**Tabletop phone telepresence robot**

**Who and why**
- A university group studies how remote people take part in meetings. It wants a small robot that drives on the meeting table and carries a phone on a video call. The remote person steers and tilts it.
- Ten a year, for studies and loans.

**Use**
- Phones in soft cases: 65 to 85 mm wide, up to 165 mm long, 10.5 mm thick and 230 g. Changed without tools.
- Front camera at least 250 mm above the table with the screen upright.
- Screen tilts at least 25° up and 40° down, and stays put if power fails.
- At least 0.4 m/s. Turns on the spot, starts and stops without tipping.
- Not heard over normal talk at 1 m.

**Size and handling**
- Footprint within 210 × 210 mm; height within 360 mm with phone, at any tilt.
- Under 2 kg without phone. Lifted with one hand; the grip takes 48 N up or down.

**Power and safety**
- One-hour session per charge.
- Charges from the group's 18 to 24 V supplies, 5.5 × 2.1 mm plug.
- One switch stops all motion.
- No touchable surface above 60 °C in a 30 °C room.

**Upkeep**
- Researchers reload firmware without opening the robot.
- Wearing and electronic parts can be reordered singly.

**Cost and maker**
- Parts and outside work: 350 dollars a robot, phone excluded.
- Built by a small prototype workshop. No money for hard tooling; one technician assembles with hand tools and a soldering iron.

The designer's answer:

**What the numbers ask for**

The robot comes to an estimated 1.55 kg, or 1.78 kg with the heaviest phone. Three loads matter:
- Driving: 1.78 kg × 1.5 m/s² = 2.7 N at the table.
- Tilting: phone and clamp need about 0.15 N m.
- Handling: 48 N on the grip. Pressed down, with robot and phone, that is (48 + 15 + 2) / 2 = 33 N a wheel.

**1. Two driven wheels and one ball**

A pan joint under the phone would need another motor and bearing. Two wheels at different speeds steer and turn on the spot with what drives the robot anyway. A castor at each end would put four contacts on a table that is never quite flat, so there is one, 106 mm ahead of the axle. The battery lies between them to keep weight forward. The 100 mm wheels and the nose set the length at 50 + 134 = 184 mm.

**2. Quiet drive without gears**

At 0.4 m/s a 100 mm wheel turns only 76 rpm. A brushed gearmotor would do it, but with gear noise, backlash and an encoder to buy. A NEMA 17 stepper turns that slowly by itself. Each wheel needs 2.7 N × 0.05 m / 2 = 0.07 N m; the motor gives 0.1 running and 0.2 holding. At 90 rpm the robot does 0.47 m/s. The price is 220 g a motor, which the 2 kg limit allows.

The wheel sits directly on the motor shaft. At 33 N the 5 mm shaft sees 33 N × 20 mm / 12.3 mm³ = 54 MPa at the motor's face. I estimate that 3.4 m/s² would lift the castor, so the step rate is ramped at 1.5 m/s².

**3. Keeping the warm motors off the plastic**

Each motor is screwed by its back to a bent 2 mm aluminium bracket. The foot is screwed to the floor, and the tab is clamped under a printed bridge by a neck screw. The bracket takes the overhung wheel's moment between floor and bridge and spreads the heat. Average loss is 2.1 W; at an estimated 9 K/W that is 19 K. Air enters through floor slots, passes the bridge's windows and leaves by seven slots in the shell.

**4. A neck that is the handle**

A separate handle would stand in the phone's way or behind the robot. The neck must exist to raise the camera, so it is waisted to 25 × 36 mm for a hand. Its foot is bolted to the bridge by four M3 screws into brass inserts. The grip is almost over the rear pair, which takes about 24 N each. The nearest bridge towers are 9 mm away: 24 N × 9 mm over a 9 × 4 mm strip is 9 MPa.

The grip lies 15 mm behind the axle. With nothing behind the axle to catch it, the robot would tip back under a free weight above some 25 N. A printed skid therefore reaches as far back as the wheels and clears the table by 5 mm, like the castor housing. Under the full 48 N the robot leans back some 6.6° onto it. The skid then touches 42 mm behind the axle and the weight acts 26 mm behind it, so the robot goes no further. Two screws hold the skid to the feet of the bridge's rear towers.

The tilt axis is 214.5 mm up, which puts the camera at 295 mm. The phone rest then passes 13 mm over the deck. The neck's front is hollowed, and the rest's lower corner is rounded, to leave 3.5 mm between them at 45° down.

**5. Tilt**

Putting the axis through the phone would balance it, but needs a yoke wider than an 85 mm phone and its jaws. I leave the phone in front of the axis and pay in torque: 0.23 kg × 9.81 × 55 mm = 0.124 N m, plus the clamp. A standard-size metal-geared servo gives 0.5 N m steadily, over three times the need. Its two discs carry a bent aluminium bracket on both sides, so no shaft is overhung. The 310:1 gearing should hold the phone without power.

**6. Holding any phone in the middle**

A magnet would need a plate on every phone. Two sprung jaws need nothing. A pinion between their racks keeps the phone centred, and pins stop the jaws at 64 and 86 mm. Rubber bands press with an estimated 4 to 7 N. The phone's weight stands on a hook, so with the screen upright the grip only steadies it. At 45° down 1.6 N of it leans on the jaws' sloped lips and pushes each jaw out with about 0.8 N, well under its band's 4 N.

The whole clamp slides down a dovetail and latches. Off it comes for service: with the head left tilted down, the hook would stop the shell, which has to rise 30 mm.

**7. Power and wires**

A protected 11.1 V, 2.6 Ah pack holds 28.9 Wh. At an estimated 12 W that is 2.4 hours. It feeds a 5 A fuse and then the rear switch, which cuts all three drives. The carrier board holds bought plug-in modules for Wi-Fi and the stepper drivers, so each is replaced singly. Battery, switch and charge plugs don't fit one another's sockets.

The servo lead runs down the neck's back and enters under the right rib; the shell's slot is open below, so it comes down astride the plugged lead. A USB lead from the Wi-Fi module is tied to a post at the floor, wound once round the castor's spacer and parked under the nose. Unwound, it reaches 170 mm beyond the shell.

**How it is made at ten a year**

- Chassis, skid, bridge, rims and clamp: printed PETG, which stands more warmth than PLA. Latches and hook are printed so that they bend along the layers.
- Shell and neck: printed PLA, standing upright.
- Motor and tilt brackets: laser-cut and bent from one 2 mm aluminium sheet.
- Hubs: turned steel, knurled and pressed into the rims.
- Tyres: silicone cast cold round the rim in a printed mould. Twenty a year can't carry a metal tool. Silicone doesn't stick to the rim, so ten dovetailed keys lock it.
- Bought: steppers, servo, castor, pack, modules, screws, inserts.

**Assembly and service**

1. Set the inserts; fit castor, clip, skid, switch and charge socket to the chassis.
2. Screw the motors to their brackets, drop them on the floor's pegs, add the bridge.
3. Strap in the battery; fit the board.
4. Put shim and servo in the neck; bolt the neck on through access holes in the floor and skid. Plug in and tie the leads.
5. Bring the shell in from the front, lower it, and fit two screws behind and two below.
6. Fit tilt bracket and socket, slide in the clamp, push on the wheels and tighten their set screws.

For service, remove the clamp, then four screws free the shell.

**Check against the brief**

- Footprint: met, 184 × 186 mm. Height: met, 321 mm at 30° up.
- Camera: met, 295 mm with a 165 mm phone, and 250 mm or more down to a 120 mm one.
- Mass: 1.55 kg estimated; to be weighed.
- Phones: met for width, 64 to 86 mm; for size, as the clamp is drawn round a 165 × 76 × 10.5 mm phone; and for 230 g, which with the clamp asks 0.15 of the servo's 0.5 N m. No tools.
- Tilt: met, 30° up and 45° down. Holding without power: to be tested.
- Speed: met, 0.47 m/s; turns on the spot. Tipping: to be tested.
- Noise: to be tested. The tilt servo has gears and will be the louder drive.
- Session: 2.4 hours estimated; to be tested. Charging: to be tested on a bench.
- Grip: to be tested, including the skid, and the motor bearings at 33 N a wheel. Makers commonly allow a NEMA 17 shaft only some 28 N there, so the chosen motor's rating must be checked first; if it is lower than 33 N, the motor or the shaft's support must change.
- Stop switch: it cuts power to all three drives; how far the robot then coasts is to be tested.
- Surface: about 49 °C estimated in a 30 °C room; to be tested, also where the front neck screws lead heat into PLA.
- Firmware: met, by the parked lead.
- Single reordering: met for the Wi-Fi and driver modules, motors, servo, battery, castor and rubber bands; missed for the charger and the servo's converter, which come only with a new carrier board. Both must become plug-in modules too; whether the board has room for them is to be worked out. Tyres are recast in the kept mould.
- Cost: not costed; the total must be worked out against the 350 dollars before release. Direct drive without encoders, a hobby servo, printed bodies and the printed mould serve it.
- Maker: no hard tooling. Assembly with hand tools and a soldering iron isn't shown for the brackets' four clinch nuts and the two hubs, which are pressed in; whether a bench vice can do it is to be tested; if not, the nuts must come fitted with the brackets, and an outside shop must press in the hubs.

A weak spot that must go:
- Nothing senses the table's edge; the pilot must watch. Edge sensors must stop the robot before it can fall, whichever way it drives. They must look out past its outline, as stopping takes 0.47² / (2 × 1.5 m/s²) = 0.074 m and the castor touches the table only 28 mm from the nose and the wheels 50 mm from the rear; to be tested. Which sensors see an edge that far out, and where they sit, is to be worked out.

Weak spots I accept:
- The castor housing and the skid clear the table by only 5 mm, so thick cables stop the robot.
- The two motor plugs are alike and must be marked.

The model that follows has no edge sensors or plug-in charger and converter yet; all must be in it before release.

design.py (build123d, millimetres) builds the pieces and their assembly, and ends with product, the parts list, where each made piece names the folder of its shop programs. Its other words: bodies: what moves as one, the first standing still; joins: how the copies of a body hold; joints: a tree, each at 0 in the pose drawn; loose: taken away before the rest moves; stops: copies that meet at the end of a range; couples: gears, screws, belts and cables; rolls: how it runs on the floor; springs: their two ends; cables: drawn only; order: each copy with the way it comes from, and how far; show: about six seconds of the product at work; along: threaded on before the wire is fixed; in_place: wound, tied or threaded where it sits; yearly: how many are made in a year; spec: the ratings, loads, sizes and flows of such a product; drives: what moves each axis; tools: tool points with their payload. Part 1 of 3:

FILE: design.py
"""Tabletop phone telepresence robot: two stepper-driven wheels, a neck that is also a handle, and a tilting phone clamp.

x is forward and z is up; the origin lies on the table under the middle of the axle.
"""
import functools
import math

from build123d import *


# Axes
TYRE_D = 100
AXLE_Z = TYRE_D / 2
WHEEL_Y = 73  # inner face of each wheel
TILT_X, TILT_Z = 21, 214.5
TILT = 13.5  # the screen leans back by this angle
TILT_UP, TILT_DOWN = 30, 45  # from upright
SERVO_LEAN = 38  # the neck's head leans forward

# Fits and fastenings
FIT = 0.2  # between a print and what lies in it
SLIDE = 0.3  # between prints that slide
LEAD_IN, HOLE_LEAD_IN = 0.5, 0.3
M3_CLEAR, M3_SINK = 3.4, 6.72  # the countersink of ISO 10642
INSERT_D, INSERT_L, INSERT_HOLE_L = 4, 5, 8  # M3 heat-set inserts
BOSS_D = 9
CLINCH_HOLE, CLINCH_SHANK, CLINCH_D, CLINCH_H = 4.2, 0.9, 6.3, 1.5  # M3 self-clinching nuts
PAD_L, PAD_W, PAD_T, PAD_SQUEEZED = 30, 6, 2, 1.5  # a pad of 40 Shore A rubber on the battery

# Drive motor: NEMA 17
MOTOR_S, MOTOR_CORNER = 42.3, 4.5
MOTOR_L, MOTOR_FRONT_CAP, MOTOR_REAR_CAP = 34, 8, 9
MOTOR_HOLE_PITCH = 31
MOTOR_BOLT_HOLE, MOTOR_SCREW_L = 3.2, 35  # four screws run through the motor from behind into its front cap
MOTOR_PILOT_D, MOTOR_PILOT_H = 22, 2
SHAFT_D, SHAFT_L = 5, 24
SHAFT_FLAT, SHAFT_FLAT_L = 2, 19  # the flat's distance from the axis, and its length
MOTOR_WIRE, MOTOR_LEAD_L, MOTOR_LEAD_Z, MOTOR_NOTCH = 1.2, 12, -28.6, (6.3, 4, 2.7)  # the leads and their way out
MOTOR_Y = 63  # front face
MOTOR_BACK = MOTOR_Y - MOTOR_L

# Motor bracket, from the middle of the motor's back
MOUNT_T, MOUNT_BEND, MOUNT_W, MOUNT_CORNER = 2, 2, 42, 2
MOUNT_FOOT, MOUNT_HOLE_Y, MOUNT_NUT_X, MOUNT_PEG_X = 21, 14, 8, 16
MOUNT_TAB_W, MOUNT_TAB_L, MOUNT_RELIEF = 18, 18.5, 2

# Wheel
WHEEL_W = 20
RIM_D, RIM_BORE = 88.6, 84
SPOKES, SPOKE_DEPTH, SPOKE_ANGLE = 5, 10.5, 4
SPOKE_ROOT, SPOKE_TAPER = 1.5, 5.5  # half width at the axis, and flare of each flank
WINDOW_IN, WINDOW_OUT, WINDOW_CORNER, WEB_BLEND = 13, 37, 3, 3
KEYS, KEY_W, KEY_H, KEY_END = 10, 3, 2.5, 1.5
KEY_FLARE, KEY_BLEND = 0.8, 0.5  # each flank is undercut, so that the tyre can't lift off, and blended, so that it doesn't tear
TYRE_EDGE = 3
TYRE_SEAMS, TYRE_SEAM_ANGLE, TYRE_SEAM = 4, 45, (0.1, 0.5)  # where the mould's quarters meet and the flash is trimmed: depth, width
HUB_SEAT_D, HUB_D, HUB_COLLAR_L = 12.6, 18, 7
KNURL_TEETH, KNURL_DEPTH, KNURL_L = 24, 0.5, 8.5  # straight knurl of pitch 1.6
HUB_CHAMFER = 0.4
HUB_BORE, HUB_GRIP = 5, 0.1  # reamed H7 for the motor's h6 shaft; interference in the rim before knurling
SET_SCREW_D, SET_SCREW_L = 3, 6  # in the collar, where a straight key reaches it between wheel and chassis
SET_SCREW_Z = MOTOR_Y + SHAFT_L - SHAFT_FLAT_L + SET_SCREW_D / 2 - WHEEL_Y  # the end of the flat stops it, and so the wheel

# Chassis
HALF_W = 65
FLOOR_Z, CHASSIS_TOP = 16, 76
CHASSIS_REAR, CHASSIS_FRONT, CHASSIS_EDGE = -24.5, 53.8, 0.7
WALL = 3  # floor and walls
FLOOR_TOP = FLOOR_Z + WALL
REAR_INSIDE = -MOTOR_S / 2 - FIT
BAY_FRONT, BAY_SILL = 25, 28  # the side wall's opening round the motor's face
FLOOR_VENT_Y, FLOOR_VENT = 56, (32, 6)  # air comes in under each motor
SIDE_HOLE_X, SIDE_HOLE_Z, SIDE_HOLE_D = 19.3, 21.5, 2.5
BRIDGE_T, BRIDGE_FRONT, BRIDGE_HALF = 4, 32, 55
BRIDGE_Z = CHASSIS_TOP - BRIDGE_T
BRIDGE_VENT_AT, BRIDGE_VENT = (4, 45), (28, 26)  # and rises through the bridge to the shell's slots
SERVO_LEAD_Y = -25.5  # the servo lead runs along the neck's foot
TIE_AT, TIE_WEB, TIE_W, TIE_T, TIE_HEAD = (28, SERVO_LEAD_Y), 4.5, 2.5, 1, (4.7, 5, 3.6)  # its strain relief, which keeps it in line with the shell's slot
BRIDGE_SCREWS = [(x, side * y) for x, y in ((27, 48), (-16.5, 19)) for side in (-1, 1)]
NECK_SCREW_Y, NECK_HOLE_L = 16, 10  # the front pair also holds the motor brackets' tabs
NECK_SCREWS = [(x, side * y) for x, y in ((-14, 10.5), (0, NECK_SCREW_Y)) for side in (-1, 1)]
NECK_DOWELS, DOWEL_D, DOWEL_L, DOWEL_DEPTH = [(-6, -19), (-6, 19)], 3, 10, 3
ACCESS_D = 8  # for the driver of the neck's screws
SWITCH_Z, SWITCH_CUT, SWITCH_PANEL = 56, (13, 19.2), 2  # cut-out of a 21 x 15 rocker switch
JACK_Z, JACK_HOLE = 32, 8.3  # M8 barrel socket

# Shell
SHELL_WALL = 2
SHELL_REAR, SHELL_NOSE, DECK_Z = -27.5, 134, 101.5
NOSE_R, NOSE_BOW = 67, 42  # the nose's radius, and its half angle
SHELL_ROWS = [(46, HALF_W, SHELL_NOSE, NOSE_R), (65, 65.2, 132.3, 70), (85, 63.8, 129, 75), (104, 54.6, 124, 74)]  # height, half width, nose, its radius
TAIL_R, BROW_X, BROW_R, SLOPE, EDGE_R = 16, 88.5, 40, 24, 6
RIB_W, RIB_H, RIB_EDGE = 10, 10.5, 2.5
RIB_REAR, RIB_KNEE, RIB_TIP = -12, 39, 71.5
VENTS, VENT_X, VENT_PITCH, VENT_W, VENT_L = 6, 18.4, 8.2, 4.7, 35
FRONT_VENT_X, FRONT_VENT_W, FRONT_VENT_L = 68, 6.5, 37
VENT_EDGE = 0.7
WEDGE_X, WEDGE_L, WEDGE_Y, WEDGE_W, WEDGE_Z = 104, 10, 27, 3.5, 99
SHELL_GAP = 0.4
LEAD_WAY_W, LEAD_WAY_H = 3, 5  # the servo lead's way in under the right rib
LEAD_WAY_FLARE = 3  # it runs out through the tail and is flared below, so that the shell comes down astride the lead
SHELL_SCREWS = [(112.5, side * 39) for side in (-1, 1)]  # from below; no boss passes the wiring as the shell goes on
SHELL_BOSS_D, SHELL_BOSS_H, SHELL_GUSSET = 10.5, 11, 10
TAIL_SCREW_Y, TAIL_SCREW_Z, LUG_W, LUG_L = 45, 81.5, 10, 9  # from behind, into lugs on the bridge

# Tilt servo: dual-shaft, standard size
SERVO_L, SERVO_W, SERVO_H, SERVO_END = 40, 20, 40.5, 10
SERVO_EDGE, SERVO_SEAMS = 1.5, (-9.5, 7.5)
COLLAR_D, COLLAR_H, SPLINE_D, PIVOT_D = 13, 1.5, 5.9, 5
SERVO_CAP_CORNER = (4, 2.5)  # the gear cover's sloped corners
GLAND_Y, GLAND = -12, (6, 5, 3)
CASE_HOLES, CASE_HOLE_D = [(-7.5, 7.5), (7.5, 7.5)], 1.7  # in the idler's side
DISC_D, DISC_T, DISC_HUB_D, HORN_PCD, HORN_SCREW = 20, 2.5, 9, 14, 2.5
SERVO_HOLES, SERVO_HOLE_L = [(-7, -20), (7, -20), (0, -27)], 5  # M2, 14 across and 7 along
SERVO_WIRE = 1.3

# Neck
NECK_HALF, HEAD_HALF = 24, 13
NECK_RIM = -13  # the pocket's rim, along the servo from the tilt axis
FOOT_FRONT = 7
BACK_STRAIGHT, BACK_R = 10, 128
FRONT_STRAIGHT, FRONT_R = 20, 72
WAIST_Z, WAIST_HALF, WAIST_R, NECK_EDGE = 148, 18, 88, 6
NECK_BLEND_Z = 95
HEEL_Z = (89, 103)  # the foot's back tucks in to the chassis between these heights
LIP_TOP, LIP_HALF = 5, 10
SHIM_T, SHIM_W, SHIM_PROUD = 1.5, 14, 2
SHIM_Y = -SERVO_H / 2 - SLIDE  # its inner face; the servo is screwed against the other wall
M2_CLEAR = 2.4

# Tilt bracket
BRACKET_T, BRACKET_W, BRACKET_BEND = 2, 20, 2
BRACKET_SPAN, BRACKET_REACH = 51, 26.5
BRACKET_EYE_D, BRACKET_HOLE_D, SPARE_HOLE_D, SPARE_HOLE_ANGLE = 8, 2.9, 2.2, 45
WEB_SCREWS = (-4, 4)  # heights of the socket's screws and nuts

# Phone holder, in the head's frame: x out of the screen, z up the phone, origin on the tilt axis
SOCKET_T, SOCKET_HALF, SOCKET_LOW, SOCKET_TOP = 7.5, 17.5, -13, 14
SOCKET_FLOOR = 2.8
TONGUE_HALF, TONGUE_LOW, TONGUE_TOP = 9, -9, 10.5  # a parallel dovetail, whose lower end seats on the end of its slot
TONGUE_LAND, TONGUE_FLANK, SLOT_FLARE = 1.2, 2, 1
MOUTH_HALF = 14.7
LATCH_TOP, LATCH_GAP = 11, 1
LATCH_T, LATCH_ROOT, LATCH_TRAVEL = 1.6, -10.5, 1.6  # 4 N on each tab frees it, and it bottoms at 1.1% strain
TOOTH_W, TOOTH_Z, BARB, RAMP = 2.8, 6, 0.8, 20
TOOTH_Y = SOCKET_HALF - LATCH_T / 2 + BARB / 2  # its tip; it bears in line with its arm, so a pull doesn't open it
CATCH_W, CATCH_LAND, CATCH_SLACK = 3.3, 1, 0.6  # with the tongue seated the latches click, even if both prints are 0.25 off
EAR = [(0, LATCH_TOP), (4, 7.5), (4, 1), (0, -1.5)]  # finger tab: out from the socket's side, height
EAR_T, EAR_CORNER = 5.5, 4
BACK_X = BRACKET_REACH + SOCKET_T
BODY_X, BODY_T, BODY_HALF, BODY_HALF_H = 39.5, 7, 22, 20.5
BODY_EDGE = 1  # the blend down each front edge
WING_T = 3  # the back's thickness outside its spine
CLAMP_Z = -6  # the middle of the jaws
HORN_IN, HORN_OUT, HORN_TOP, HORN_T = 16.5, BODY_HALF, 22.5, 3.5
BODY_SCREW_Y = 16
ARM_X, ARM_T = 41.2, 3.5
ARM_TIP = 21  # past the middle
RACK_ARM_TOP, GUIDE_ARM = 11.5, (-17.5, -13.7)
PINION_MODULE, PINION_TEETH, PINION_PIN_X, BACKLASH = 0.8, 18, 34.7, 0.2
PITCH_R = PINION_MODULE * PINION_TEETH / 2
RACK_GAPS = 9
JAW_T, JAW_FRONT, JAW_LIP, JAW_LAND, JAW_CORNER, JAW_EDGE = 3, 63, 3.8, 1.4, 2.5, 1.2
JAW_BEVEL, JAW_SEAM = 0.8, (0.4, 0.2)  # its broken outer edges, and the line where its lip begins: width, depth
JAW_OPEN, JAW_SHUT = 5, 6  # for phones 65 to 85 wide, with 1 to spare each way
JAW_PAD_T, JAW_PAD_W, JAW_PAD_L = 1, 7, 24
STOP_PIN_D, STOP_PIN_L, STOP_PIN_X, STOP_PIN_Y, STOP_PIN_Z = 2, 10, 36, -4, -17
PEG_W, PEG_L, PEG_HOOK = 3, 4.5, 1.5
BAND_T, BAND_TURNS, BAND_Z = 1.3, 2, -22  # each band presses its jaw with 4 to 7 N; its turns are drawn as one strip
KNOT_AT, KNOT_D, KNOT_TAIL, KNOT_SPLAY = (38.8, -29, -23.5), 3, 4, 25
BACK_PAD_T, BACK_PAD_W, BACK_PAD_L = 3, 38, 34
REST_HALF, REST_T, TAIL_END = 12, 5, -60
REST_SCREWS = (-36, -52)
REST_LIP_T, REST_LIP_H = 5, 5
REST_BEAD_Z, REST_BEAD_R = -57, 2

# Phone in its case
PHONE_L, PHONE_W, PHONE_T = 165, 76, 10.5
PHONE_X, PHONE_LOW = BODY_X + BODY_T + BACK_PAD_T, -75
PHONE_CORNER, PHONE_EDGE, PHONE_BACK_EDGE, CASE_WALL, SCREEN_SINK = 11, 3.2, 5.5, 2.2, 0.6
BUTTON_Z, BUTTON_L, BUTTON_W, BUTTON_H, BUTTON_SEAM = 39.5, 21, 3, 0.7, 0.4
JAW_Y = PHONE_W / 2 + JAW_PAD_T

# Castor
CASTOR_X = 106
CASTOR_BALL, CASTOR_CUP, CASTOR_UP, CASTOR_OUT = 15, 24, 12, 9.5
CASTOR_RIM, CASTOR_T, CASTOR_LIP, CASTOR_PCD = 46, 2, 4.4, 36
CASTOR_HOLE = CASTOR_CUP + 1
CASTOR_SCREWS = [(CASTOR_X + CASTOR_PCD / 2 * math.cos(math.radians(a)), CASTOR_PCD / 2 * math.sin(math.radians(a))) for a in (0, 120, 240)]

# Skid: it catches the robot when a weight on the neck tips it back
SKID_REAR, SKID_FRONT, SKID_HALF = -TYRE_D / 2, -7, 25
SKID_Z = CASTOR_OUT - CASTOR_LIP  # as high as the castor's housing
SKID_FOOT, SKID_EDGE = 6, 3
SKID_SCREWS = BRIDGE_SCREWS[2:]  # from below, into the feet of the rear towers

# Battery and strap
PACK_X, PACK, BATTERY_LEAD_Y = 61, (56, 67, 19), 29
KERB_T, KERB_H, LOW_BOSS_H = 1.6, 10, 5
STRAP_Y, STRAP_W = 40, 12
STRAP_Z = FLOOR_TOP + PACK[2] + PAD_SQUEEZED

# Service lead: a USB-A plug parked under the nose
USB_AT, USB_ANGLE = (76.8, -51.6), 39  # front of the grip, and the way its cable leaves
USB_A, USB_A_GRIP, USB_SHEET, USB_RELIEF_L = (12, 4.5, 12), (16, 8, 19), 0.3, 9
USB_C, USB_C_GRIP, USB_CABLE = (8.25, 2.4, 6.65), (12, 6.4, 22), 3.5
CLIP_AT, CLIP_L, CLIP_ROOF, CLIP_WALL, CLIP_MOUTH, CLIP_SCREW_Y = 14, 10, 2.5, 3, 14.4, 3.6
CLIP_SQUEEZE = 0.5  # of the plug's soft grip
USB_RISE_AT, USB_SLOT, USB_SLOT_EDGE = (109, -26), (15, 8), 1  # where the lead rises from the floor, and the slot that passes its USB-C plug
TIE_POST, TIE_POST_WEB, TIE_POST_SILL = (10, 4.5, 16), 3.5, 8  # the lead is tied to a post at the slot's end
LEAD_TIE_W, LEAD_TIE_T, LEAD_TIE_HEAD, LEAD_PINCH = 3.6, 1.2, (6.4, 4.6, 6.2), 0.3  # drawn to 60 N, it holds the lead against 90 N
REEL_D, REEL_FLANGE, REEL_TURN_D = 43, 2, 48  # the spare lead lies in one turn round the castor's spacer
HOOKS, HOOK_ANGLE, HOOK_W, HOOK_REACH, HOOK_BEAD = 4, 45, 6, 28, 1.3  # it snaps in between each hook's bead and the floor
USB_Z = FLOOR_Z - CLIP_ROOF - USB_A_GRIP[1] / 2

# Controller board and what stands on it, from the board's middle
BOARD_X, BOARD_Z = 68, 58
BOARD_L, BOARD_W, BOARD_T, BOARD_CORNER, BOARD_HOLE = 66, 96, 1.6, 3, 3.2
BOARD_SCREWS = [(x, y) for x in (-28, 28) for y in (-43, 43)]
POST_D, POST_FOOT = 8, 12
PIN_PITCH, HEADER_H, MODULE_T = 2.54, 11, 1.6
NANO_AT, NANO, NANO_PINS, NANO_ROWS = (-9, 0), (43.2, 17.8), 15, 15.24
NANO_RADIO, NANO_PORT = (14, 10, 2.2), (7.5, 9, 3.2)
DRIVER_AT, DRIVER, DRIVER_PINS, DRIVER_ROWS = (-18, 22), (20.3, 15.2), 8, 12.7
SINK, SINK_FINS = (9, 9, 6), 4
MOTOR_SOCKET_AT, SERVO_SOCKET_AT = (-14, 40), (2, -41)
POWER_SOCKETS = {"battery": (27, 31, 270), "switch": (2, 41, 0), "charge": (15, 41, 0)}  # XT30, VH and XH: no plug fits another's socket
XH = (2.5, 4.9, 5.8, 7, 2.8)  # JST XH: pitch, length beyond the pins, width, height, plug's height above it
VH, VH_HOLE = (3.96, 4, 7.5, 10, 5), 1.7  # JST VH, likewise, and its holes in the board
XT30, XT30_HOLE = (5, 5.2, 5.2, 9.5, 6), 1.8  # likewise
XT30_KEY = 1.5  # the cut corners at its minus pole
SOCKET_WALL = 0.8
PLUG_GRIP = 0.04

BOTTOM = (Align.CENTER, Align.CENTER, Align.MIN)
TOP = (Align.CENTER, Align.CENTER, Align.MAX)

# Frames
HEAD = Location((TILT_X, 0, TILT_Z), (0, -TILT, 0))
CLAMP = HEAD * Location((0, 0, CLAMP_Z))
HALF_TURN = Location((0, 0, 0), (180, 0, 0))
SERVO = Location((TILT_X, 0, TILT_Z), (0, SERVO_LEAN, 0))
BOARD = Location((BOARD_X, 0, BOARD_Z))
BOARD_FACE = BOARD * Location((0, 0, BOARD_T))
SERVICE = Location((*USB_AT, USB_Z), (0, 0, USB_ANGLE))
TIE_POST_FACE = Location((USB_RISE_AT[0] + USB_CABLE / 2, USB_RISE_AT[1], FLOOR_TOP))
NANO_PLACE = BOARD_FACE * Location(NANO_AT)
USB_C_PLACE = NANO_PLACE * Location((NANO[0] / 2, 0, HEADER_H + MODULE_T + NANO_PORT[2] / 2))


def axle(side, y):
    """A frame on the axle whose z points outward; side is -1 on the right and 1 on the left."""
    return Location((0, side * y, AXLE_Z), (-side * 90, 0, 0))


def wheel(side):
    return axle(side, WHEEL_Y) * Location((0, 0, 0), (0, 0, SPOKE_ANGLE))


def motor(side):
    """A motor's face, turned so that its leads leave forward."""
    return axle(side, MOTOR_Y) * Location((0, 0, 0), (0, 0, 90))


def mount(side):
    """The middle of a motor's back, with y outward."""
    return Location((0, side * MOTOR_BACK, AXLE_Z), (0, 0, 90 - side * 90))


def point(frame, *at):
    return tuple((frame * Location(at)).position)


def way(frame, *along):
    return tuple(Vector(point(frame, *along)) - frame.position)


def polar(radius, degrees):
    return radius * math.cos(math.radians(degrees)), radius * math.sin(math.radians(degrees))


CLIP_SCREWS = [point(SERVICE, CLIP_AT, side * CLIP_SCREW_Y, 0)[:2] for side in (-1, 1)]
POSTS = [(BOARD_X + x, y) for x, y in BOARD_SCREWS]
STRAP_SCREWS = [(PACK_X, side * STRAP_Y) for side in (-1, 1)]
MOTOR_HOLES = [(a * MOTOR_HOLE_PITCH / 2, b * MOTOR_HOLE_PITCH / 2) for a in (-1, 1) for b in (-1, 1)]
MOUNT_HOLES = [(side * x, MOUNT_HOLE_Y) for x in (MOUNT_NUT_X, MOUNT_PEG_X) for side in (-1, 1)]
MOUNT_SCREWS, MOUNT_PEGS = ([(end * x, side * (MOTOR_BACK + MOUNT_HOLE_Y)) for side in (-1, 1) for end in (-1, 1)] for x in (MOUNT_NUT_X, MOUNT_PEG_X))
BRIDGE_REAR = REAR_INSIDE + FIT


def span(a0, a1, b0, b1, mode=Mode.ADD):
    """A rectangle between limits, in the open sketch."""
    with Locations(((a0 + a1) / 2, (b0 + b1) / 2)):
        Rectangle(abs(a1 - a0), abs(b1 - b0), mode=mode)


def block(x0, x1, y0, y1, z0, z1, mode=Mode.ADD):
    """A box between limits, in the open part."""
    with Locations(((x0 + x1) / 2, (y0 + y1) / 2, (z0 + z1) / 2)):
        Box(abs(x1 - x0), abs(y1 - y0), abs(z1 - z0), mode=mode)


def seat(d, depth=None):
    """A hole with a lead-in, at the open locations."""
    CounterSinkHole(d / 2, d / 2 + HOLE_LEAD_IN, depth, counter_sink_angle=90)


def facing(x, y, z, normal):
    return Plane((x, y, z), z_dir=normal).location


def upright(places, z):
    return [Location((x, y, z)) for x, y in places]


def inverted(places, z):
    return [Location((x, y, z), (180, 0, 0)) for x, y in places]


def rearward(x):
    """The places of the shell's two tail screws."""
    return [facing(x, side * TAIL_SCREW_Y, TAIL_SCREW_Z, (-1, 0, 0)) for side in (-1, 1)]


def gear_outline(module, teeth, backlash):
    """A spur gear with 20 degree involute flanks and a tooth on +x."""
    pitch = module * teeth / 2
    base, root, tip = pitch * math.cos(math.radians(20)), pitch - 1.25 * module, pitch + module

    def half_tooth(radius):
        roll = math.acos(min(base / radius, 1))
        return math.degrees((math.pi * module / 2 - backlash) / (2 * pitch) + math.tan(math.radians(20)) - math.radians(20) - math.tan(roll) + roll)

    with BuildSketch() as gear:
        with BuildLine():
            for k in range(teeth):
                mid = 360 * k / teeth
                for side in (-1, 1):
                    Line(polar(root, mid + side * half_tooth(base)), polar(base, mid + side * half_tooth(base)))
                    ThreePointArc(*[polar(r, mid + side * half_tooth(r)) for r in (base, pitch, tip)])
                ThreePointArc(*[polar(tip, mid + side * half_tooth(tip)) for side in (-1, 0, 1)])
                ThreePointArc(polar(root, mid + half_tooth(base)), polar(root, mid + 180 / teeth), polar(root, mid + 360 / teeth - half_tooth(base)))
        make_face()
    return gear.sketch


# ---- Base ----

def plan(z, half=HALF_W, tip=SHELL_NOSE, radius=NOSE_R, inset=0.0):
    """The base's outline at a height: straight sides, round corners and a bowed nose."""
    half, nose = half - inset, radius - inset
    centre, rear = tip - radius, SHELL_REAR - TAIL_R
    corner = (half - polar(nose, NOSE_BOW)[1]) / (1 - polar(1, NOSE_BOW)[1])
    x = centre + polar(nose - corner, NOSE_BOW)[0]
    bow_x, bow_y = polar(nose, NOSE_BOW)
    with BuildSketch(Plane.XY.offset(z)) as outline:
        with BuildLine():
            Polyline((x, -half), (rear, -half), (rear, half), (x, half))
            RadiusArc((x, half), (centre + bow_x, bow_y), corner)
            RadiusArc((centre + bow_x, bow_y), (centre + bow_x, -bow_y), nose)
            RadiusArc((centre + bow_x, -bow_y), (x, -half), corner)
        make_face()
    return outline.sketch


@functools.cache
def shell_body():
    """The shell as a solid that reaches down to the table."""
    front, waist = SHELL_NOSE + EDGE_R, SHELL_ROWS[0][0]
    with BuildPart() as body:
        loft([plan(*row) for row in SHELL_ROWS])
        with BuildSketch(Plane.XZ) as side:
            Polygon((SHELL_REAR, 0), (front, 0), (front, DECK_Z - (front - BROW_X) * math.tan(math.radians(SLOPE))), (BROW_X, DECK_Z), (SHELL_REAR, DECK_Z), align=None)
            fillet(side.vertices().group_by(Axis.Y)[-1].sort_by(Axis.X)[0], TAIL_R)
            fillet(side.vertices().group_by(Axis.Y)[-1].sort_by(Axis.X)[-1], BROW_R)
        extrude(amount=2 * HALF_W, both=True, mode=Mode.INTERSECT)
        flanks = [e for f in body.faces().filter_by(GeomType.BSPLINE) for e in f.edges()]
        fillet([e for e in flanks if flanks.count(e) == 1 and e.center().Z > waist + 1], EDGE_R)
        extrude(plan(0), amount=waist, dir=(0, 0, 1))
    return body.part


def rib(side):
    inner = NECK_HALF + SHELL_GAP
    run = RIB_TIP - RIB_KNEE
    radius = (run ** 2 + RIB_H ** 2) / (2 * RIB_H)
    low = DECK_Z - RIB_H
    tip = RIB_KNEE + math.sqrt(radius ** 2 - (radius - 2 * RIB_H) ** 2)
    with BuildPart() as part:
        with BuildSketch(Plane.XZ.offset(-side * inner)):
            with BuildLine():
                Polyline((tip, low), (RIB_REAR, low), (RIB_REAR, DECK_Z + RIB_H), (RIB_KNEE, DECK_Z + RIB_H))
                RadiusArc((RIB_KNEE, DECK_Z + RIB_H), (tip, low), radius)
            make_face()
        extrude(amount=-side * RIB_W)
        outer = part.faces().sort_by(Axis.Y)[-1 if side > 0 else 0]
        fillet([e for e in outer.edges() if e.center().Z > DECK_Z + 1], RIB_EDGE)
    return part.part


def shell_boss(x, y):
    """A screw boss, joined to the nose over its whole width and gusseted above."""
    outward = Plane((x, y, FLOOR_TOP), x_dir=(x - SHELL_NOSE + NOSE_R, y, 0), z_dir=(0, 0, 1))
    near, far = SHELL_BOSS_D / 2 - SHELL_WALL, SHELL_BOSS_D / 2 + SHELL_WALL / 2
    with BuildPart() as boss:
        with BuildSketch(outward):
            Circle(SHELL_BOSS_D / 2)
            span(0, far, -SHELL_BOSS_D / 2, SHELL_BOSS_D / 2)
        extrude(amount=SHELL_BOSS_H)
        with BuildSketch(Plane(outward.location * Plane.XZ.location)):
            Polygon((near, SHELL_BOSS_H), (far, SHELL_BOSS_H), (far, SHELL_BOSS_H + SHELL_GUSSET), align=None)
        extrude(amount=SHELL_BOSS_D / 2, both=True)
    return boss.part


def make_shell():
    notch = NECK_HALF + SHELL_GAP
    room = scale(shell_body(), 1 - SHELL_WALL / HALF_W, about=(SHELL_NOSE - NOSE_R, 0, DECK_Z - HALF_W))
    with BuildPart() as shell:
        add(shell_body())
        add([rib(-1), rib(1)])
        for side in (-1, 1):
            block(WEDGE_X - WEDGE_L, WEDGE_X, side * (WEDGE_Y - WEDGE_W / 2), side * (WEDGE_Y + WEDGE_W / 2), WEDGE_Z - WEDGE_L, WEDGE_Z)
        add(room, mode=Mode.SUBTRACT)
        split(bisect_by=Plane.XY.offset(FLOOR_Z))
        with BuildSketch(Plane.XZ):  # the skirt is cut away round the chassis
            span(2 * SHELL_REAR, CHASSIS_FRONT + SHELL_GAP, 0, CHASSIS_TOP + FIT)
        extrude(amount=2 * HALF_W, both=True, mode=Mode.SUBTRACT)
        with BuildSketch(Plane.XY.offset(CHASSIS_TOP)):  # the neck's notch and the vents
            span(2 * SHELL_REAR, FOOT_FRONT + SHELL_GAP, -notch, notch)
            with Locations(*[(VENT_X + k * VENT_PITCH, 0) for k in range(VENTS)]):
                SlotOverall(VENT_L, VENT_W, rotation=90)
            with Locations((FRONT_VENT_X, 0)):
                SlotOverall(FRONT_VENT_L, FRONT_VENT_W, rotation=90)
        extrude(amount=DECK_Z, mode=Mode.SUBTRACT)
        deck = shell.faces().filter_by(Plane.XY).filter_by_position(Axis.Z, DECK_Z - FIT, DECK_Z + FIT).sort_by(SortBy.AREA)[-1]
        chamfer([edge for vent in deck.inner_wires() for edge in vent.edges()], VENT_EDGE)
        with BuildSketch(Plane.YZ.offset(FOOT_FRONT + SHELL_GAP)):  # the servo lead's slot, along the whole notch
            flank, roof = -notch - LEAD_WAY_W, DECK_Z + LEAD_WAY_H
            Polygon((0, CHASSIS_TOP), (0, roof), (flank, roof), (flank, CHASSIS_TOP + LEAD_WAY_FLARE), (flank - LEAD_WAY_FLARE, CHASSIS_TOP), align=None)
        extrude(amount=2 * SHELL_REAR, mode=Mode.SUBTRACT)
        add([shell_boss(x, y) for x, y in SHELL_SCREWS])
        with Locations(*inverted(SHELL_SCREWS, FLOOR_TOP)):
            seat(INSERT_D, SHELL_BOSS_H)
        for side in (-1, 1):  # pads that lie against the bridge's lugs
            block(SHELL_REAR + SHELL_WALL, BRIDGE_REAR, side * TAIL_SCREW_Y - LUG_W / 2, side * TAIL_SCREW_Y + LUG_W / 2, CHASSIS_TOP + FIT, TAIL_SCREW_Z + LUG_W / 2)
        with Locations(*rearward(SHELL_REAR)):
            CounterSinkHole(M3_CLEAR / 2, M3_SINK / 2, BRIDGE_REAR - SHELL_REAR, counter_sink_angle=90)
    return shell.part


def make_chassis():
    with BuildPart() as chassis:
        extrude(plan(FLOOR_Z, inset=SHELL_WALL + SHELL_GAP), amount=WALL, dir=(0, 0, 1))
        block(2 * SHELL_REAR, CHASSIS_REAR, -HALF_W, HALF_W, 0, CHASSIS_TOP, Mode.SUBTRACT)
        with BuildSketch(Plane.XY.offset(FLOOR_Z)):  # side and rear walls
            span(CHASSIS_REAR, CHASSIS_FRONT, -HALF_W, HALF_W)
            span(REAR_INSIDE, CHASSIS_FRONT, WALL - HALF_W, HALF_W - WALL, Mode.SUBTRACT)
        extrude(amount=CHASSIS_TOP - FLOOR_Z)
        tops = chassis.edges().group_by(Axis.Z)[-1].filter_by(Axis.X).sort_by(Axis.Y)
        chamfer([tops[0], tops[-1]], CHASSIS_EDGE)
        with BuildSketch(Plane.XY.offset(FLOOR_TOP)):  # the bridge's towers, each webbed to a wall
            with Locations(*BRIDGE_SCREWS):
                Circle(BOSS_D / 2)
            for x, y in BRIDGE_SCREWS[:2]:
                span(x - WALL / 2, x + WALL / 2, y, math.copysign(HALF_W - WALL, y))
            for x, y in BRIDGE_SCREWS[2:]:
                span(REAR_INSIDE, x, y - BOSS_D / 2, y + BOSS_D / 2)
        extrude(amount=BRIDGE_Z - FLOOR_TOP)
        for side in (-1, 1):
            block(REAR_INSIDE, BAY_FRONT, side * (HALF_W - WALL), side * HALF_W, BAY_SILL, CHASSIS_TOP, Mode.SUBTRACT)
            with Locations(facing(SIDE_HOLE_X, side * HALF_W, SIDE_HOLE_Z, (0, side, 0))):
                Hole(SIDE_HOLE_D / 2, WALL)
        with Locations(*upright(MOUNT_PEGS, FLOOR_TOP)):  # pegs that line up the motor brackets
            Cylinder((CLINCH_HOLE - FIT) / 2, MOUNT_T + LEAD_IN, align=BOTTOM)
        chamfer(chassis.edges(Select.LAST).group_by(Axis.Z)[-1], LEAD_IN)
        with BuildSketch(Plane.XY.offset(FLOOR_TOP)):  # the battery's kerb, then bosses and posts
            with Locations((PACK_X, 0)):
                Rectangle(PACK[0] + 2 * (SLIDE + KERB_T), PACK[1] + 2 * (SLIDE + KERB_T))
                Rectangle(PACK[0] + 2 * SLIDE, PACK[1] + 2 * SLIDE, mode=Mode.SUBTRACT)
        extrude(amount=KERB_H)
        chamfer(chassis.faces(Select.LAST).sort_by(Axis.Z)[-1].inner_wires()[0].edges(), LEAD_IN)
        with Locations(*upright(CASTOR_SCREWS + CLIP_SCREWS, FLOOR_TOP)):
            Cylinder(BOSS_D / 2, LOW_BOSS_H, align=BOTTOM)
        with Locations(*upright(STRAP_SCREWS, FLOOR_TOP)):
            Cylinder(BOSS_D / 2, STRAP_Z - FLOOR_TOP, align=BOTTOM)
        with Locations(*upright(POSTS, FLOOR_TOP)):
            Cone(POST_FOOT / 2, POST_D / 2, BOARD_Z - FLOOR_TOP, align=BOTTOM)
        with Locations(*upright(BRIDGE_SCREWS, BRIDGE_Z), *upright(STRAP_SCREWS, STRAP_Z), *upright(POSTS, BOARD_Z)):
            seat(INSERT_D, INSERT_HOLE_L)
        with Locations(*inverted(CASTOR_SCREWS + CLIP_SCREWS + SKID_SCREWS, FLOOR_Z)):
            seat(INSERT_D, WALL + LOW_BOSS_H)
        with BuildSketch(Plane.XY.offset(FLOOR_Z)):  # holes in the floor
            with Locations(*SHELL_SCREWS, *MOUNT_SCREWS):
                Circle(M3_CLEAR / 2)
            with GridLocations(0, 2 * FLOOR_VENT_Y, 1, 2):
                SlotOverall(*FLOOR_VENT)
            with Locations(*NECK_SCREWS):
                Circle(ACCESS_D / 2)
            with Locations((CASTOR_X, 0)):
                Circle(CASTOR_HOLE / 2)
        extrude(amount=WALL + LOW_BOSS_H, mode=Mode.SUBTRACT)
        with BuildSketch(Plane(TIE_POST_FACE)):  # the service lead's slot, broken below where the lead bends over it
            RectangleRounded(*USB_SLOT, USB_CABLE / 2, align=(Align.MAX, Align.CENTER))
        extrude(amount=-WALL, mode=Mode.SUBTRACT)
        chamfer(chassis.edges(Select.LAST).group_by(Axis.Z)[0], USB_SLOT_EDGE)
        with BuildSketch(Plane(TIE_POST_FACE * Plane.XZ.location)) as post:  # its post, with an eye for the tie
            span(0, TIE_POST[0], 0, TIE_POST[2])
            chamfer(post.vertices().group_by(Axis.Y)[-1], 2 * LEAD_IN)
            span(TIE_POST_WEB, TIE_POST_WEB + LEAD_TIE_T + 1, TIE_POST_SILL, TIE_POST_SILL + LEAD_TIE_W + 1, Mode.SUBTRACT)
        extrude(amount=TIE_POST[1] / 2, both=True)
        with BuildSketch(Plane.YZ.offset(CHASSIS_REAR)):  # switch and charge socket
            with Locations((0, SWITCH_Z)):
                Rectangle(*SWITCH_CUT)
            with Locations((0, JACK_Z)):
                Circle(JACK_HOLE / 2)
        extrude(amount=2 * WALL, mode=Mode.SUBTRACT)
        with BuildSketch(Plane.YZ.offset(CHASSIS_REAR + SWITCH_PANEL)):  # the wall is thinned for the switch's catches
            with Locations((0, SWITCH_Z)):
                Rectangle(SWITCH_CUT[0], SWITCH_CUT[1] + 2 * WALL)
        extrude(amount=WALL, mode=Mode.SUBTRACT)
    return chassis.part


MOUNT_LOW, MOUNT_TOP = FLOOR_TOP - AXLE_Z, BRIDGE_Z - AXLE_Z
MOUNT_RELIEF_Z = MOUNT_TOP - MOUNT_BEND - MOUNT_T - MOUNT_RELIEF / 2


def make_motor_bracket():
    """Screwed to a motor's back on its 31 mm NEMA 17 square. Foot and tab pass the wheel's load to floor and neck, and the sheet spreads the motor's heat."""
    outside, relief = MOUNT_BEND + MOUNT_T, MOUNT_RELIEF_Z
    with BuildPart() as bracket:
        with BuildSketch(Plane.YZ) as section:  # web and foot
            Polygon((-MOUNT_T, MOUNT_LOW), (MOUNT_FOOT, MOUNT_LOW), (MOUNT_FOOT, MOUNT_LOW + MOUNT_T), (0, MOUNT_LOW + MOUNT_T), (0, MOUNT_W / 2), (-MOUNT_T, MOUNT_W / 2), align=None)
            fillet(section.vertices().group_by(Axis.X)[1].sort_by(Axis.Y)[0], MOUNT_BEND)
            fillet(section.vertices().group_by(Axis.X)[0].sort_by(Axis.Y)[0], outside)
        extrude(amount=MOUNT_W / 2, both=True)
        fillet(bracket.edges().filter_by(Axis.Y).group_by(Axis.Z)[-1] + bracket.edges().filter_by(Axis.Z).group_by(Axis.Y)[-1], MOUNT_CORNER)
        with BuildSketch(Plane.XZ):  # the tab's room and reliefs, and the motor's holes
            span(-MOUNT_TAB_W / 2 - MOUNT_RELIEF, MOUNT_TAB_W / 2 + MOUNT_RELIEF, relief, MOUNT_TOP)
            with Locations((0, relief)), GridLocations(MOUNT_TAB_W + MOUNT_RELIEF, 0, 2, 1):
                Circle(MOUNT_RELIEF / 2)
            with Locations(*MOTOR_HOLES):
                Circle(M3_CLEAR / 2)
        extrude(amount=MOUNT_T, mode=Mode.SUBTRACT)
        with BuildSketch(Plane.YZ) as tab:
            Polygon((0, relief), (0, MOUNT_TOP), (-MOUNT_TAB_L, MOUNT_TOP), (-MOUNT_TAB_L, MOUNT_TOP - MOUNT_T), (-MOUNT_T, MOUNT_TOP - MOUNT_T), (-MOUNT_T, relief), align=None)
            fillet(tab.vertices().group_by(Axis.X)[1].sort_by(Axis.Y)[-1], MOUNT_BEND)
            fillet(tab.vertices().group_by(Axis.X)[-1].sort_by(Axis.Y)[-1], outside)
        extrude(amount=MOUNT_TAB_W / 2, both=True)
        fillet(bracket.edges().filter_by(Axis.Z).group_by(Axis.Y)[0], MOUNT_CORNER)
        with Locations((0, NECK_SCREW_Y - MOTOR_BACK, MOUNT_TOP)):
            Hole(M3_CLEAR / 2, MOUNT_T)
        with Locations(*upright(MOUNT_HOLES, MOUNT_LOW + MOUNT_T)):
            Hole(CLINCH_HOLE / 2, MOUNT_T)
    return bracket.part


def make_motor_bridge():
    """Ties the motor brackets together, and carries the neck and the shell's tail."""
    with BuildPart() as bridge:
        with BuildSketch(Plane.XY.offset(BRIDGE_Z)) as outline:
            span(BRIDGE_REAR, BRIDGE_FRONT, -BRIDGE_HALF, BRIDGE_HALF)
            fillet(outline.vertices().group_by(Axis.X)[-1], BOSS_D / 2)
            span(BRIDGE_REAR, BAY_FRONT - FIT, -HALF_W, HALF_W)
            with Locations(*[(BRIDGE_VENT_AT[0], side * BRIDGE_VENT_AT[1]) for side in (-1, 1)]):
                RectangleRounded(*BRIDGE_VENT, WALL, mode=Mode.SUBTRACT)
        extrude(amount=BRIDGE_T)
        for side in (-1, 1):  # the lugs for the shell's tail
            block(BRIDGE_REAR, BRIDGE_REAR + LUG_L, side * TAIL_SCREW_Y - LUG_W / 2, side * TAIL_SCREW_Y + LUG_W / 2, CHASSIS_TOP, TAIL_SCREW_Z + LUG_W / 2)
        chamfer(bridge.edges().group_by(Axis.Z)[-1], 2 * LEAD_IN)
        with Locations(*rearward(BRIDGE_REAR)):
            seat(INSERT_D, LUG_L)
        with Locations(*upright(BRIDGE_SCREWS, CHASSIS_TOP)):
            CounterSinkHole(M3_CLEAR / 2, M3_SINK / 2, counter_sink_angle=90)
        with Locations(*upright(NECK_SCREWS, CHASSIS_TOP)):
            Hole(M3_CLEAR / 2)
        with Locations(*upright(NECK_DOWELS, CHASSIS_TOP)):
            seat(DOWEL_D + FIT, DOWEL_DEPTH)
        with BuildSketch(Plane.XY.offset(BRIDGE_Z)):  # slots for the cable tie
            with Locations(TIE_AT), GridLocations(0, TIE_WEB + 2 * TIE_T, 1, 2):
                Rectangle(TIE_W + 1, 2 * TIE_T)
        extrude(amount=BRIDGE_T, mode=Mode.SUBTRACT)
    return bridge.part


def make_clamp_pad():
    with BuildPart() as pad:
        with BuildSketch():
            RectangleRounded(PAD_L, PAD_W, 2)
        extrude(amount=PAD_T)
    return pad.part


def make_battery_strap():
    with BuildPart() as strap:
        with BuildSketch():
            SlotCenterToCenter(2 * STRAP_Y, STRAP_W, rotation=90)
            with GridLocations(0, 2 * STRAP_Y, 1, 2):
                Circle(M3_CLEAR / 2, mode=Mode.SUBTRACT)
        extrude(amount=WALL)
    return strap.part


def make_castor_spacer():
    """It is also the reel for the spare service lead."""
    with BuildPart() as spacer:
        Cylinder(CASTOR_RIM / 2, REEL_FLANGE, align=BOTTOM)
        Cylinder(REEL_D / 2, FLOOR_Z - CASTOR_OUT, align=BOTTOM)
        Hole(CASTOR_HOLE / 2)
        chamfer(spacer.edges().group_by(Axis.Z)[0], LEAD_IN)
        for k in range(HOOKS):
            with BuildSketch(Plane.XZ.rotated((0, 0, HOOK_ANGLE + 360 * k / HOOKS))):
                span(REEL_D / 2, HOOK_REACH, 0, REEL_FLANGE)
                with Locations((HOOK_REACH - HOOK_BEAD, REEL_FLANGE)):
                    Circle(HOOK_BEAD)
            extrude(amount=HOOK_W / 2, both=True)
        with PolarLocations(CASTOR_PCD / 2, len(CASTOR_SCREWS)):
            Hole(M3_CLEAR / 2)
    return spacer.part


def make_skid():
    """A plate under the floor, with a rounded foot behind. It is printed upside down."""
    low, foot = FLOOR_Z - WALL, SKID_REAR + SKID_FOOT
    with BuildPart() as skid:
        with BuildSketch(Plane.XZ) as section:
            Polygon((SKID_REAR, SKID_Z), (foot, SKID_Z), (foot + low - SKID_Z, low), (SKID_FRONT, low), (SKID_FRONT, FLOOR_Z), (SKID_REAR, FLOOR_Z), align=None)
            fillet(section.vertices().group_by(Axis.Y)[0], SKID_EDGE)
        extrude(amount=SKID_HALF, both=True)
        with BuildSketch() as outline:
            span(SKID_REAR, SKID_FRONT, -SKID_HALF, SKID_HALF)
            fillet(outline.vertices(), SKID_EDGE)
            with Locations(*SKID_SCREWS):
                Circle(M3_CLEAR / 2, mode=Mode.SUBTRACT)
            with Locations(*NECK_SCREWS[:2]):  # the driver's way to the neck's rear screws
                Circle(ACCESS_D / 2, mode=Mode.SUBTRACT)
        extrude(amount=FLOOR_Z, mode=Mode.INTERSECT)
    return skid.part


def make_plug_clip():
    """The service plug is pushed into it lengthwise."""
    half, low = (USB_A_GRIP[0] - CLIP_SQUEEZE) / 2, -USB_A_GRIP[1] / 2
    with BuildPart() as clip:
        with BuildSketch(Plane.YZ) as section:
            span(-half - CLIP_WALL, half + CLIP_WALL, low, CLIP_ROOF - low)
            chamfer(section.vertices().group_by(Axis.Y)[0], CLIP_WALL - 1)
            RectangleRounded(2 * half, -2 * low, 2, mode=Mode.SUBTRACT)
            span(-CLIP_MOUTH / 2, CLIP_MOUTH / 2, 2 * low, 0, Mode.SUBTRACT)
        extrude(amount=CLIP_L / 2, both=True)
        with BuildSketch(Plane.XY.offset(low)):  # lead-in
            Polygon(*[(x - CLIP_L / 2, side * (half + y)) for side in (-1, 1) for x, y in ((0, LEAD_IN), (2 * LEAD_IN, 0))[::-side]], align=None)
        extrude(amount=-2 * low, dir=(0, 0, 1), mode=Mode.SUBTRACT)
        with Locations(*[facing(0, side * CLIP_SCREW_Y, -low, (0, 0, -1)) for side in (-1, 1)]):
            CounterSinkHole(M3_CLEAR / 2, M3_SINK / 2, CLIP_ROOF, counter_sink_angle=90)
    return clip.part


def make_controller_board():
    with BuildPart() as board:
        with BuildSketch():
            RectangleRounded(BOARD_L, BOARD_W, BOARD_CORNER)
            with Locations(*BOARD_SCREWS):
                Circle(BOARD_HOLE / 2, mode=Mode.SUBTRACT)
            for (x, y, turn), series, hole in ((POWER_SOCKETS["battery"], XT30, XT30_HOLE), (POWER_SOCKETS["switch"], VH, VH_HOLE)):
                with Locations(Location((x, y), turn)), GridLocations(series[0], 0, 2, 1):
                    Circle(hole / 2, mode=Mode.SUBTRACT)
        extrude(amount=BOARD_T)
    return board.part


# ---- Neck ----

def neck_side(across, along):
    """A place in the neck's side view, from the tilt axis across and along the servo."""
    return point(SERVO, across, 0, along)[::2]

def make_neck():
    down = polar(1, -90 - SERVO_LEAN)
    back, front = neck_side(-HEAD_HALF, NECK_RIM - BACK_STRAIGHT), neck_side(HEAD_HALF, NECK_RIM - FRONT_STRAIGHT)
    back_centre, front_centre = neck_side(BACK_R - HEAD_HALF, NECK_RIM - BACK_STRAIGHT), neck_side(FRONT_R + HEAD_HALF, NECK_RIM - FRONT_STRAIGHT)
    foot_rear = back_centre[0] - BACK_R
    flare = front_centre[0] - math.sqrt(FRONT_R ** 2 - (front_centre[1] - NECK_BLEND_Z) ** 2)
    pocket_x, pocket_y, shim_y = SERVO_W / 2 + SLIDE, SERVO_H / 2, SHIM_Y - SHIM_T
    with BuildPart() as neck:
        with BuildSketch(Plane.XZ):
            with BuildLine():
                Polyline(back, neck_side(-HEAD_HALF, NECK_RIM), neck_side(HEAD_HALF, NECK_RIM), front)
                TangentArc(front, (flare, NECK_BLEND_Z), tangent=down)
                Polyline((flare, NECK_BLEND_Z), (foot_rear, NECK_BLEND_Z), (foot_rear, back_centre[1]))
                TangentArc(back, (foot_rear, back_centre[1]), tangent=down)
            make_face()
        extrude(amount=HALF_W, both=True)
        with BuildSketch(Plane.YZ):  # the waist that a hand grips
            with Locations(*[(side * (WAIST_HALF + WAIST_R), WAIST_Z) for side in (-1, 1)]):
                Circle(WAIST_R)
        extrude(amount=HALF_W, both=True, mode=Mode.SUBTRACT)
        rim = Plane(SERVO).offset(NECK_RIM)
        flanks = [e for f in neck.faces() if abs(f.center().Y) > WAIST_HALF / 2 for e in f.edges()]
        fillet([e for e in flanks if e.center().Z > NECK_BLEND_Z + 1 and rim.to_local_coords(e.center()).Z < -1], NECK_EDGE)
        block(foot_rear - 1, HALF_W, -NECK_HALF, NECK_HALF, 0, 2 * TILT_Z, Mode.INTERSECT)
        block(FOOT_FRONT, HALF_W, -NECK_HALF, NECK_HALF, 0, front_centre[1], Mode.SUBTRACT)
        block(foot_rear, FOOT_FRONT, -NECK_HALF, NECK_HALF, CHASSIS_TOP, NECK_BLEND_Z)
        with BuildSketch(Plane.XZ):
            Polygon((foot_rear - 1, CHASSIS_TOP), (CHASSIS_REAR, CHASSIS_TOP), (CHASSIS_REAR, HEEL_Z[0]), (foot_rear - 1, HEEL_Z[1]), align=None)
        extrude(amount=NECK_HALF, both=True, mode=Mode.SUBTRACT)
        with BuildSketch(Plane(SERVO * Plane.YZ.offset(-HEAD_HALF).location)):  # the lip behind the servo
            Polygon((-NECK_HALF, NECK_RIM), (NECK_HALF, NECK_RIM), (LIP_HALF, LIP_TOP), (-LIP_HALF, LIP_TOP), align=None)
        extrude(amount=HEAD_HALF - pocket_x)
        with BuildSketch(rim):
            span(-pocket_x, pocket_x, shim_y, pocket_y)
        extrude(amount=SERVO_END - SERVO_L - NECK_RIM, mode=Mode.SUBTRACT)
        with BuildSketch(rim):  # the pocket's lead-in
            span(-pocket_x, pocket_x + LEAD_IN, shim_y - LEAD_IN, pocket_y + LEAD_IN)
        extrude(amount=-LEAD_IN, taper=45, mode=Mode.SUBTRACT)
        with Locations(*[SERVO * facing(x, NECK_HALF, z, (0, 1, 0)) for x, z in SERVO_HOLES]):  # the servo's screws
            Hole(M2_CLEAR / 2, NECK_HALF - pocket_y)
        with Locations(*inverted(NECK_SCREWS, CHASSIS_TOP)):
            seat(INSERT_D, NECK_HOLE_L)
        with Locations(*inverted(NECK_DOWELS, CHASSIS_TOP)):
            seat(DOWEL_D + FIT, INSERT_HOLE_L)
    return neck.part


def make_servo_shim():
    with BuildPart() as shim:
        with BuildSketch():
            span(-SERVO_W / 2, SHIM_W - SERVO_W / 2, SERVO_END - SERVO_L, NECK_RIM + SHIM_PROUD)
        extrude(amount=SHIM_T)
    return shim.part


# ---- Wheel: z points outward from its inner face ----

def keyed_seat():
    """The rim's outside as a solid. Its dovetailed keys end short of both faces: the tyre is cast round them, and can't creep round, slide off or lift."""
    root, crest, end = RIM_D / 2, RIM_D / 2 + KEY_H, WHEEL_W - KEY_END
    with BuildPart() as drum:
        with BuildSketch() as section:
            Circle(root - KEY_BLEND / 5)  # the blends run out just under the seat
            with PolarLocations(0, KEYS, -SPOKE_ANGLE):
                flank = [(root - KEY_H, KEY_W / 2 - KEY_FLARE), (crest, KEY_W / 2 + KEY_FLARE)]
                Polygon(*[(x, -y) for x, y in flank], *flank[::-1], align=None)
            fillet(section.vertices(), KEY_BLEND)
        extrude(amount=WHEEL_W)
        with BuildSketch(Plane.XZ):  # the keys' inner ends are ramped, to print without support
            Polygon((0, KEY_END - 1), (root - 1, KEY_END - 1), (crest + 1, KEY_END + KEY_H + 1), (crest + 1, end), (0, end), align=None)
        revolve(axis=Axis.Z, mode=Mode.INTERSECT)
        Cylinder(root, WHEEL_W, align=BOTTOM)
    return drum.part


def make_rim():
    with BuildPart() as rim:
        add(keyed_seat())
        with Locations((0, 0, WHEEL_W)):
            Hole(RIM_BORE / 2, WHEEL_W - SPOKE_DEPTH)
        floor, mouth = rim.edges(Select.LAST).filter_by(GeomType.CIRCLE).sort_by(Axis.Z)
        fillet(floor, WEB_BLEND)
        chamfer(mouth, LEAD_IN)
        with BuildSketch() as windows:
            Circle(WINDOW_OUT)
            Circle(WINDOW_IN, mode=Mode.SUBTRACT)
            tip = SPOKE_ROOT + RIM_BORE / 2 * math.tan(math.radians(SPOKE_TAPER))
            with PolarLocations(0, SPOKES):
                Polygon((0, -SPOKE_ROOT), (RIM_BORE / 2, -tip), (RIM_BORE / 2, tip), (0, SPOKE_ROOT), align=None, mode=Mode.SUBTRACT)
            fillet(windows.vertices(), WINDOW_CORNER)
        extrude(amount=SPOKE_DEPTH, mode=Mode.SUBTRACT)
        with Locations(facing(0, 0, 0, (0, 0, -1))):
            CounterSinkHole((HUB_SEAT_D - HUB_GRIP) / 2, HUB_SEAT_D / 2 + LEAD_IN, counter_sink_angle=90)
    return rim.part


def tyre_ring():
    """The room between the rim's seat and the mould."""
    with BuildPart() as ring:
        with BuildSketch(Plane.XZ) as section:
            span(RIM_D / 2, TYRE_D / 2, 0, WHEEL_W)
            fillet(section.vertices().group_by(Axis.X)[-1], TYRE_EDGE)
        revolve(axis=Axis.Z)
    return ring.part


def make_tyre():
    """Silicone of 30 Shore A, cast cold round the rim."""
    with BuildPart() as tyre:
        add(tyre_ring())
        add(keyed_seat(), mode=Mode.SUBTRACT)
        with PolarLocations(TYRE_D / 2, TYRE_SEAMS, TYRE_SEAM_ANGLE - SPOKE_ANGLE):
            Box(2 * TYRE_SEAM[0], TYRE_SEAM[1], WHEEL_W, align=BOTTOM, mode=Mode.SUBTRACT)
    return tyre.part


def make_hub():
    with BuildPart() as hub:
        Cylinder(HUB_D / 2, HUB_COLLAR_L, align=TOP)
        chamfer(hub.edges().filter_by(GeomType.CIRCLE), HUB_CHAMFER)
        Cylinder(HUB_SEAT_D / 2, SPOKE_DEPTH, align=BOTTOM)
        chamfer(hub.edges().group_by(Axis.Z)[-1], HUB_CHAMFER)
        with BuildSketch(Plane.XY.offset(SPOKE_DEPTH)):  # the knurl's grooves
            with PolarLocations(HUB_SEAT_D / 2, KNURL_TEETH):
                RegularPolygon(KNURL_DEPTH, 4)
        extrude(amount=-KNURL_L, mode=Mode.SUBTRACT)
        with Locations(facing(0, 0, -HUB_COLLAR_L, (0, 0, -1))):
            CounterSinkHole(HUB_BORE / 2, HUB_BORE / 2 + HUB_CHAMFER, counter_sink_angle=90)
        with Locations(facing(0, 0, SET_SCREW_Z, (-1, 0, 0))):
            Cylinder(SET_SCREW_D / 2, HUB_D / 2, align=BOTTOM, mode=Mode.SUBTRACT)
    return hub.part


# ---- Head: x out of the screen, origin on the tilt axis ----

HORN_HOLES = [polar(HORN_PCD / 2, a) for a in (0, 90, 180, 270)]
SPARE_HOLES = [polar(HORN_PCD / 2, side * SPARE_HOLE_ANGLE) for side in (-1, 1)]


def make_tilt_bracket():
    outer = BRACKET_SPAN / 2 + BRACKET_T
    with BuildPart() as bracket:
        with BuildSketch() as section:
            span(-BRACKET_W / 2, BRACKET_REACH, -outer, outer)
            span(-BRACKET_W / 2, BRACKET_REACH - BRACKET_T, -BRACKET_SPAN / 2, BRACKET_SPAN / 2, Mode.SUBTRACT)
            fillet(section.vertices().group_by(Axis.X)[1], BRACKET_BEND)
            fillet(section.vertices().group_by(Axis.X)[-1], BRACKET_BEND + BRACKET_T)
        extrude(amount=BRACKET_W / 2, both=True)
        with BuildSketch(Plane.XZ):  # the cheeks
            Circle(BRACKET_W / 2)
            span(0, BRACKET_REACH, -BRACKET_W / 2, BRACKET_W / 2)
            Circle(BRACKET_EYE_D / 2, mode=Mode.SUBTRACT)
            with Locations(*HORN_HOLES):
                Circle(BRACKET_HOLE_D / 2, mode=Mode.SUBTRACT)
            with Locations(*SPARE_HOLES):
                Circle(SPARE_HOLE_D / 2, mode=Mode.SUBTRACT)
        extrude(amount=outer, both=True, mode=Mode.INTERSECT)
        with Locations(*[facing(BRACKET_REACH, 0, z, (1, 0, 0)) for z in WEB_SCREWS]):
            Hole(M3_CLEAR / 2, BRACKET_T)
    return bracket.part


def dovetail(z, half=TONGUE_HALF, play=0.0):
    """The tongue's section at a height; with play, the socket's slot, which stands off every face of it by so much."""
    tip = BRACKET_REACH + SOCKET_FLOOR + SLIDE
    knee, wide = tip + TONGUE_LAND + play * math.tan(math.radians(45 / 2)), half + play
    flank = [(tip - play, wide), (knee, wide), (knee + TONGUE_FLANK, wide - TONGUE_FLANK), (BACK_X, wide - TONGUE_FLANK)]
    with BuildSketch(Plane.XY.offset(z)) as section:
        Polygon(*[(x, -y) for x, y in flank], *flank[::-1], align=None)
    return section.sketch


def make_holder_socket():
    """The holder's tongue slides down its slot and stops on the slot's end; the phone's weight keeps it there and against the flanks.
    Each side wall is a latch whose tooth points outward: pinching the two tabs frees the holder."""
    arm, head = SOCKET_HALF - LATCH_T, TOOTH_Y - TOOTH_W
    wall, flare, land = head - LATCH_TRAVEL, LATCH_TOP - SLOT_FLARE, TOOTH_Z + CATCH_LAND
    with BuildPart() as socket:
        with BuildSketch(Plane.YZ.offset(BRACKET_REACH)) as outline:
            span(-SOCKET_HALF, SOCKET_HALF, SOCKET_LOW, SOCKET_TOP)
            fillet(outline.vertices().group_by(Axis.Y)[0], JAW_CORNER)
        extrude(amount=SOCKET_T)
        loft([dovetail(z, TONGUE_HALF + more, SLIDE) for z, more in ((TONGUE_LOW, 0), (flare, 0), (LATCH_TOP, SLOT_FLARE))], ruled=True, mode=Mode.SUBTRACT)
        extrude(dovetail(LATCH_TOP, MOUTH_HALF, SLIDE), amount=SOCKET_TOP - LATCH_TOP, dir=(0, 0, 1), mode=Mode.SUBTRACT)
        with BuildSketch(Plane.YZ.offset(BRACKET_REACH)) as slits:  # they free the latches; each latch's head bottoms on the wall inside it
            for side in (-1, 1):
                span(side * wall, side * arm, LATCH_ROOT, TOOTH_Z)
                span(side * wall, side * head, TOOTH_Z, LATCH_TOP)
                span(side * wall, side * SOCKET_HALF, LATCH_TOP, LATCH_TOP + LATCH_GAP)
            fillet(slits.vertices().group_by(Axis.Y)[0], 1)
        extrude(amount=SOCKET_T, mode=Mode.SUBTRACT)
        for side in (-1, 1):
            with BuildSketch(Plane.YZ.offset(BACK_X)):  # its tooth, ramped above and square below
                tip = TOOTH_Y - (LATCH_TOP - land) * math.tan(math.radians(RAMP))
                Polygon(*[(side * y, z) for y, z in ((head, TOOTH_Z), (TOOTH_Y, TOOTH_Z), (TOOTH_Y, land), (tip, LATCH_TOP), (head, LATCH_TOP))][::side], align=None)
            extrude(amount=BODY_X - WING_T - SLIDE - BACK_X)
            with BuildSketch(Plane.YZ.offset(BRACKET_REACH)) as ear:  # its finger tab
                Polygon(*[(side * (SOCKET_HALF + y), z) for y, z in EAR][::-side], align=None)
                fillet(ear.vertices().group_by(Axis.X)[-1 if side > 0 else 0], EAR_CORNER)
            extrude(amount=EAR_T)
        with Locations(*[facing(BRACKET_REACH + SOCKET_FLOOR, 0, z, (1, 0, 0)) for z in WEB_SCREWS]):
            CounterSinkHole(M3_CLEAR / 2, M3_SINK / 2, SOCKET_FLOOR, counter_sink_angle=90)
    return socket.part


STOP_PINS = [(side * STOP_PIN_Y, CLAMP_Z + side * STOP_PIN_Z) for side in (1, -1)]
BODY_SCREWS = [(side * BODY_SCREW_Y, CLAMP_Z) for side in (-1, 1)]


def horned_outline():
    """The outline in y and z that the holder's back and body share: a block with two horns."""
    with BuildSketch() as outline:
        span(-BODY_HALF, BODY_HALF, CLAMP_Z - BODY_HALF_H, CLAMP_Z + BODY_HALF_H)
        for side in (-1, 1):
            span(side * HORN_IN, side * HORN_OUT, 0, HORN_TOP)
        chamfer(outline.vertices().group_by(Axis.Y)[-1], 1)
    return outline.sketch
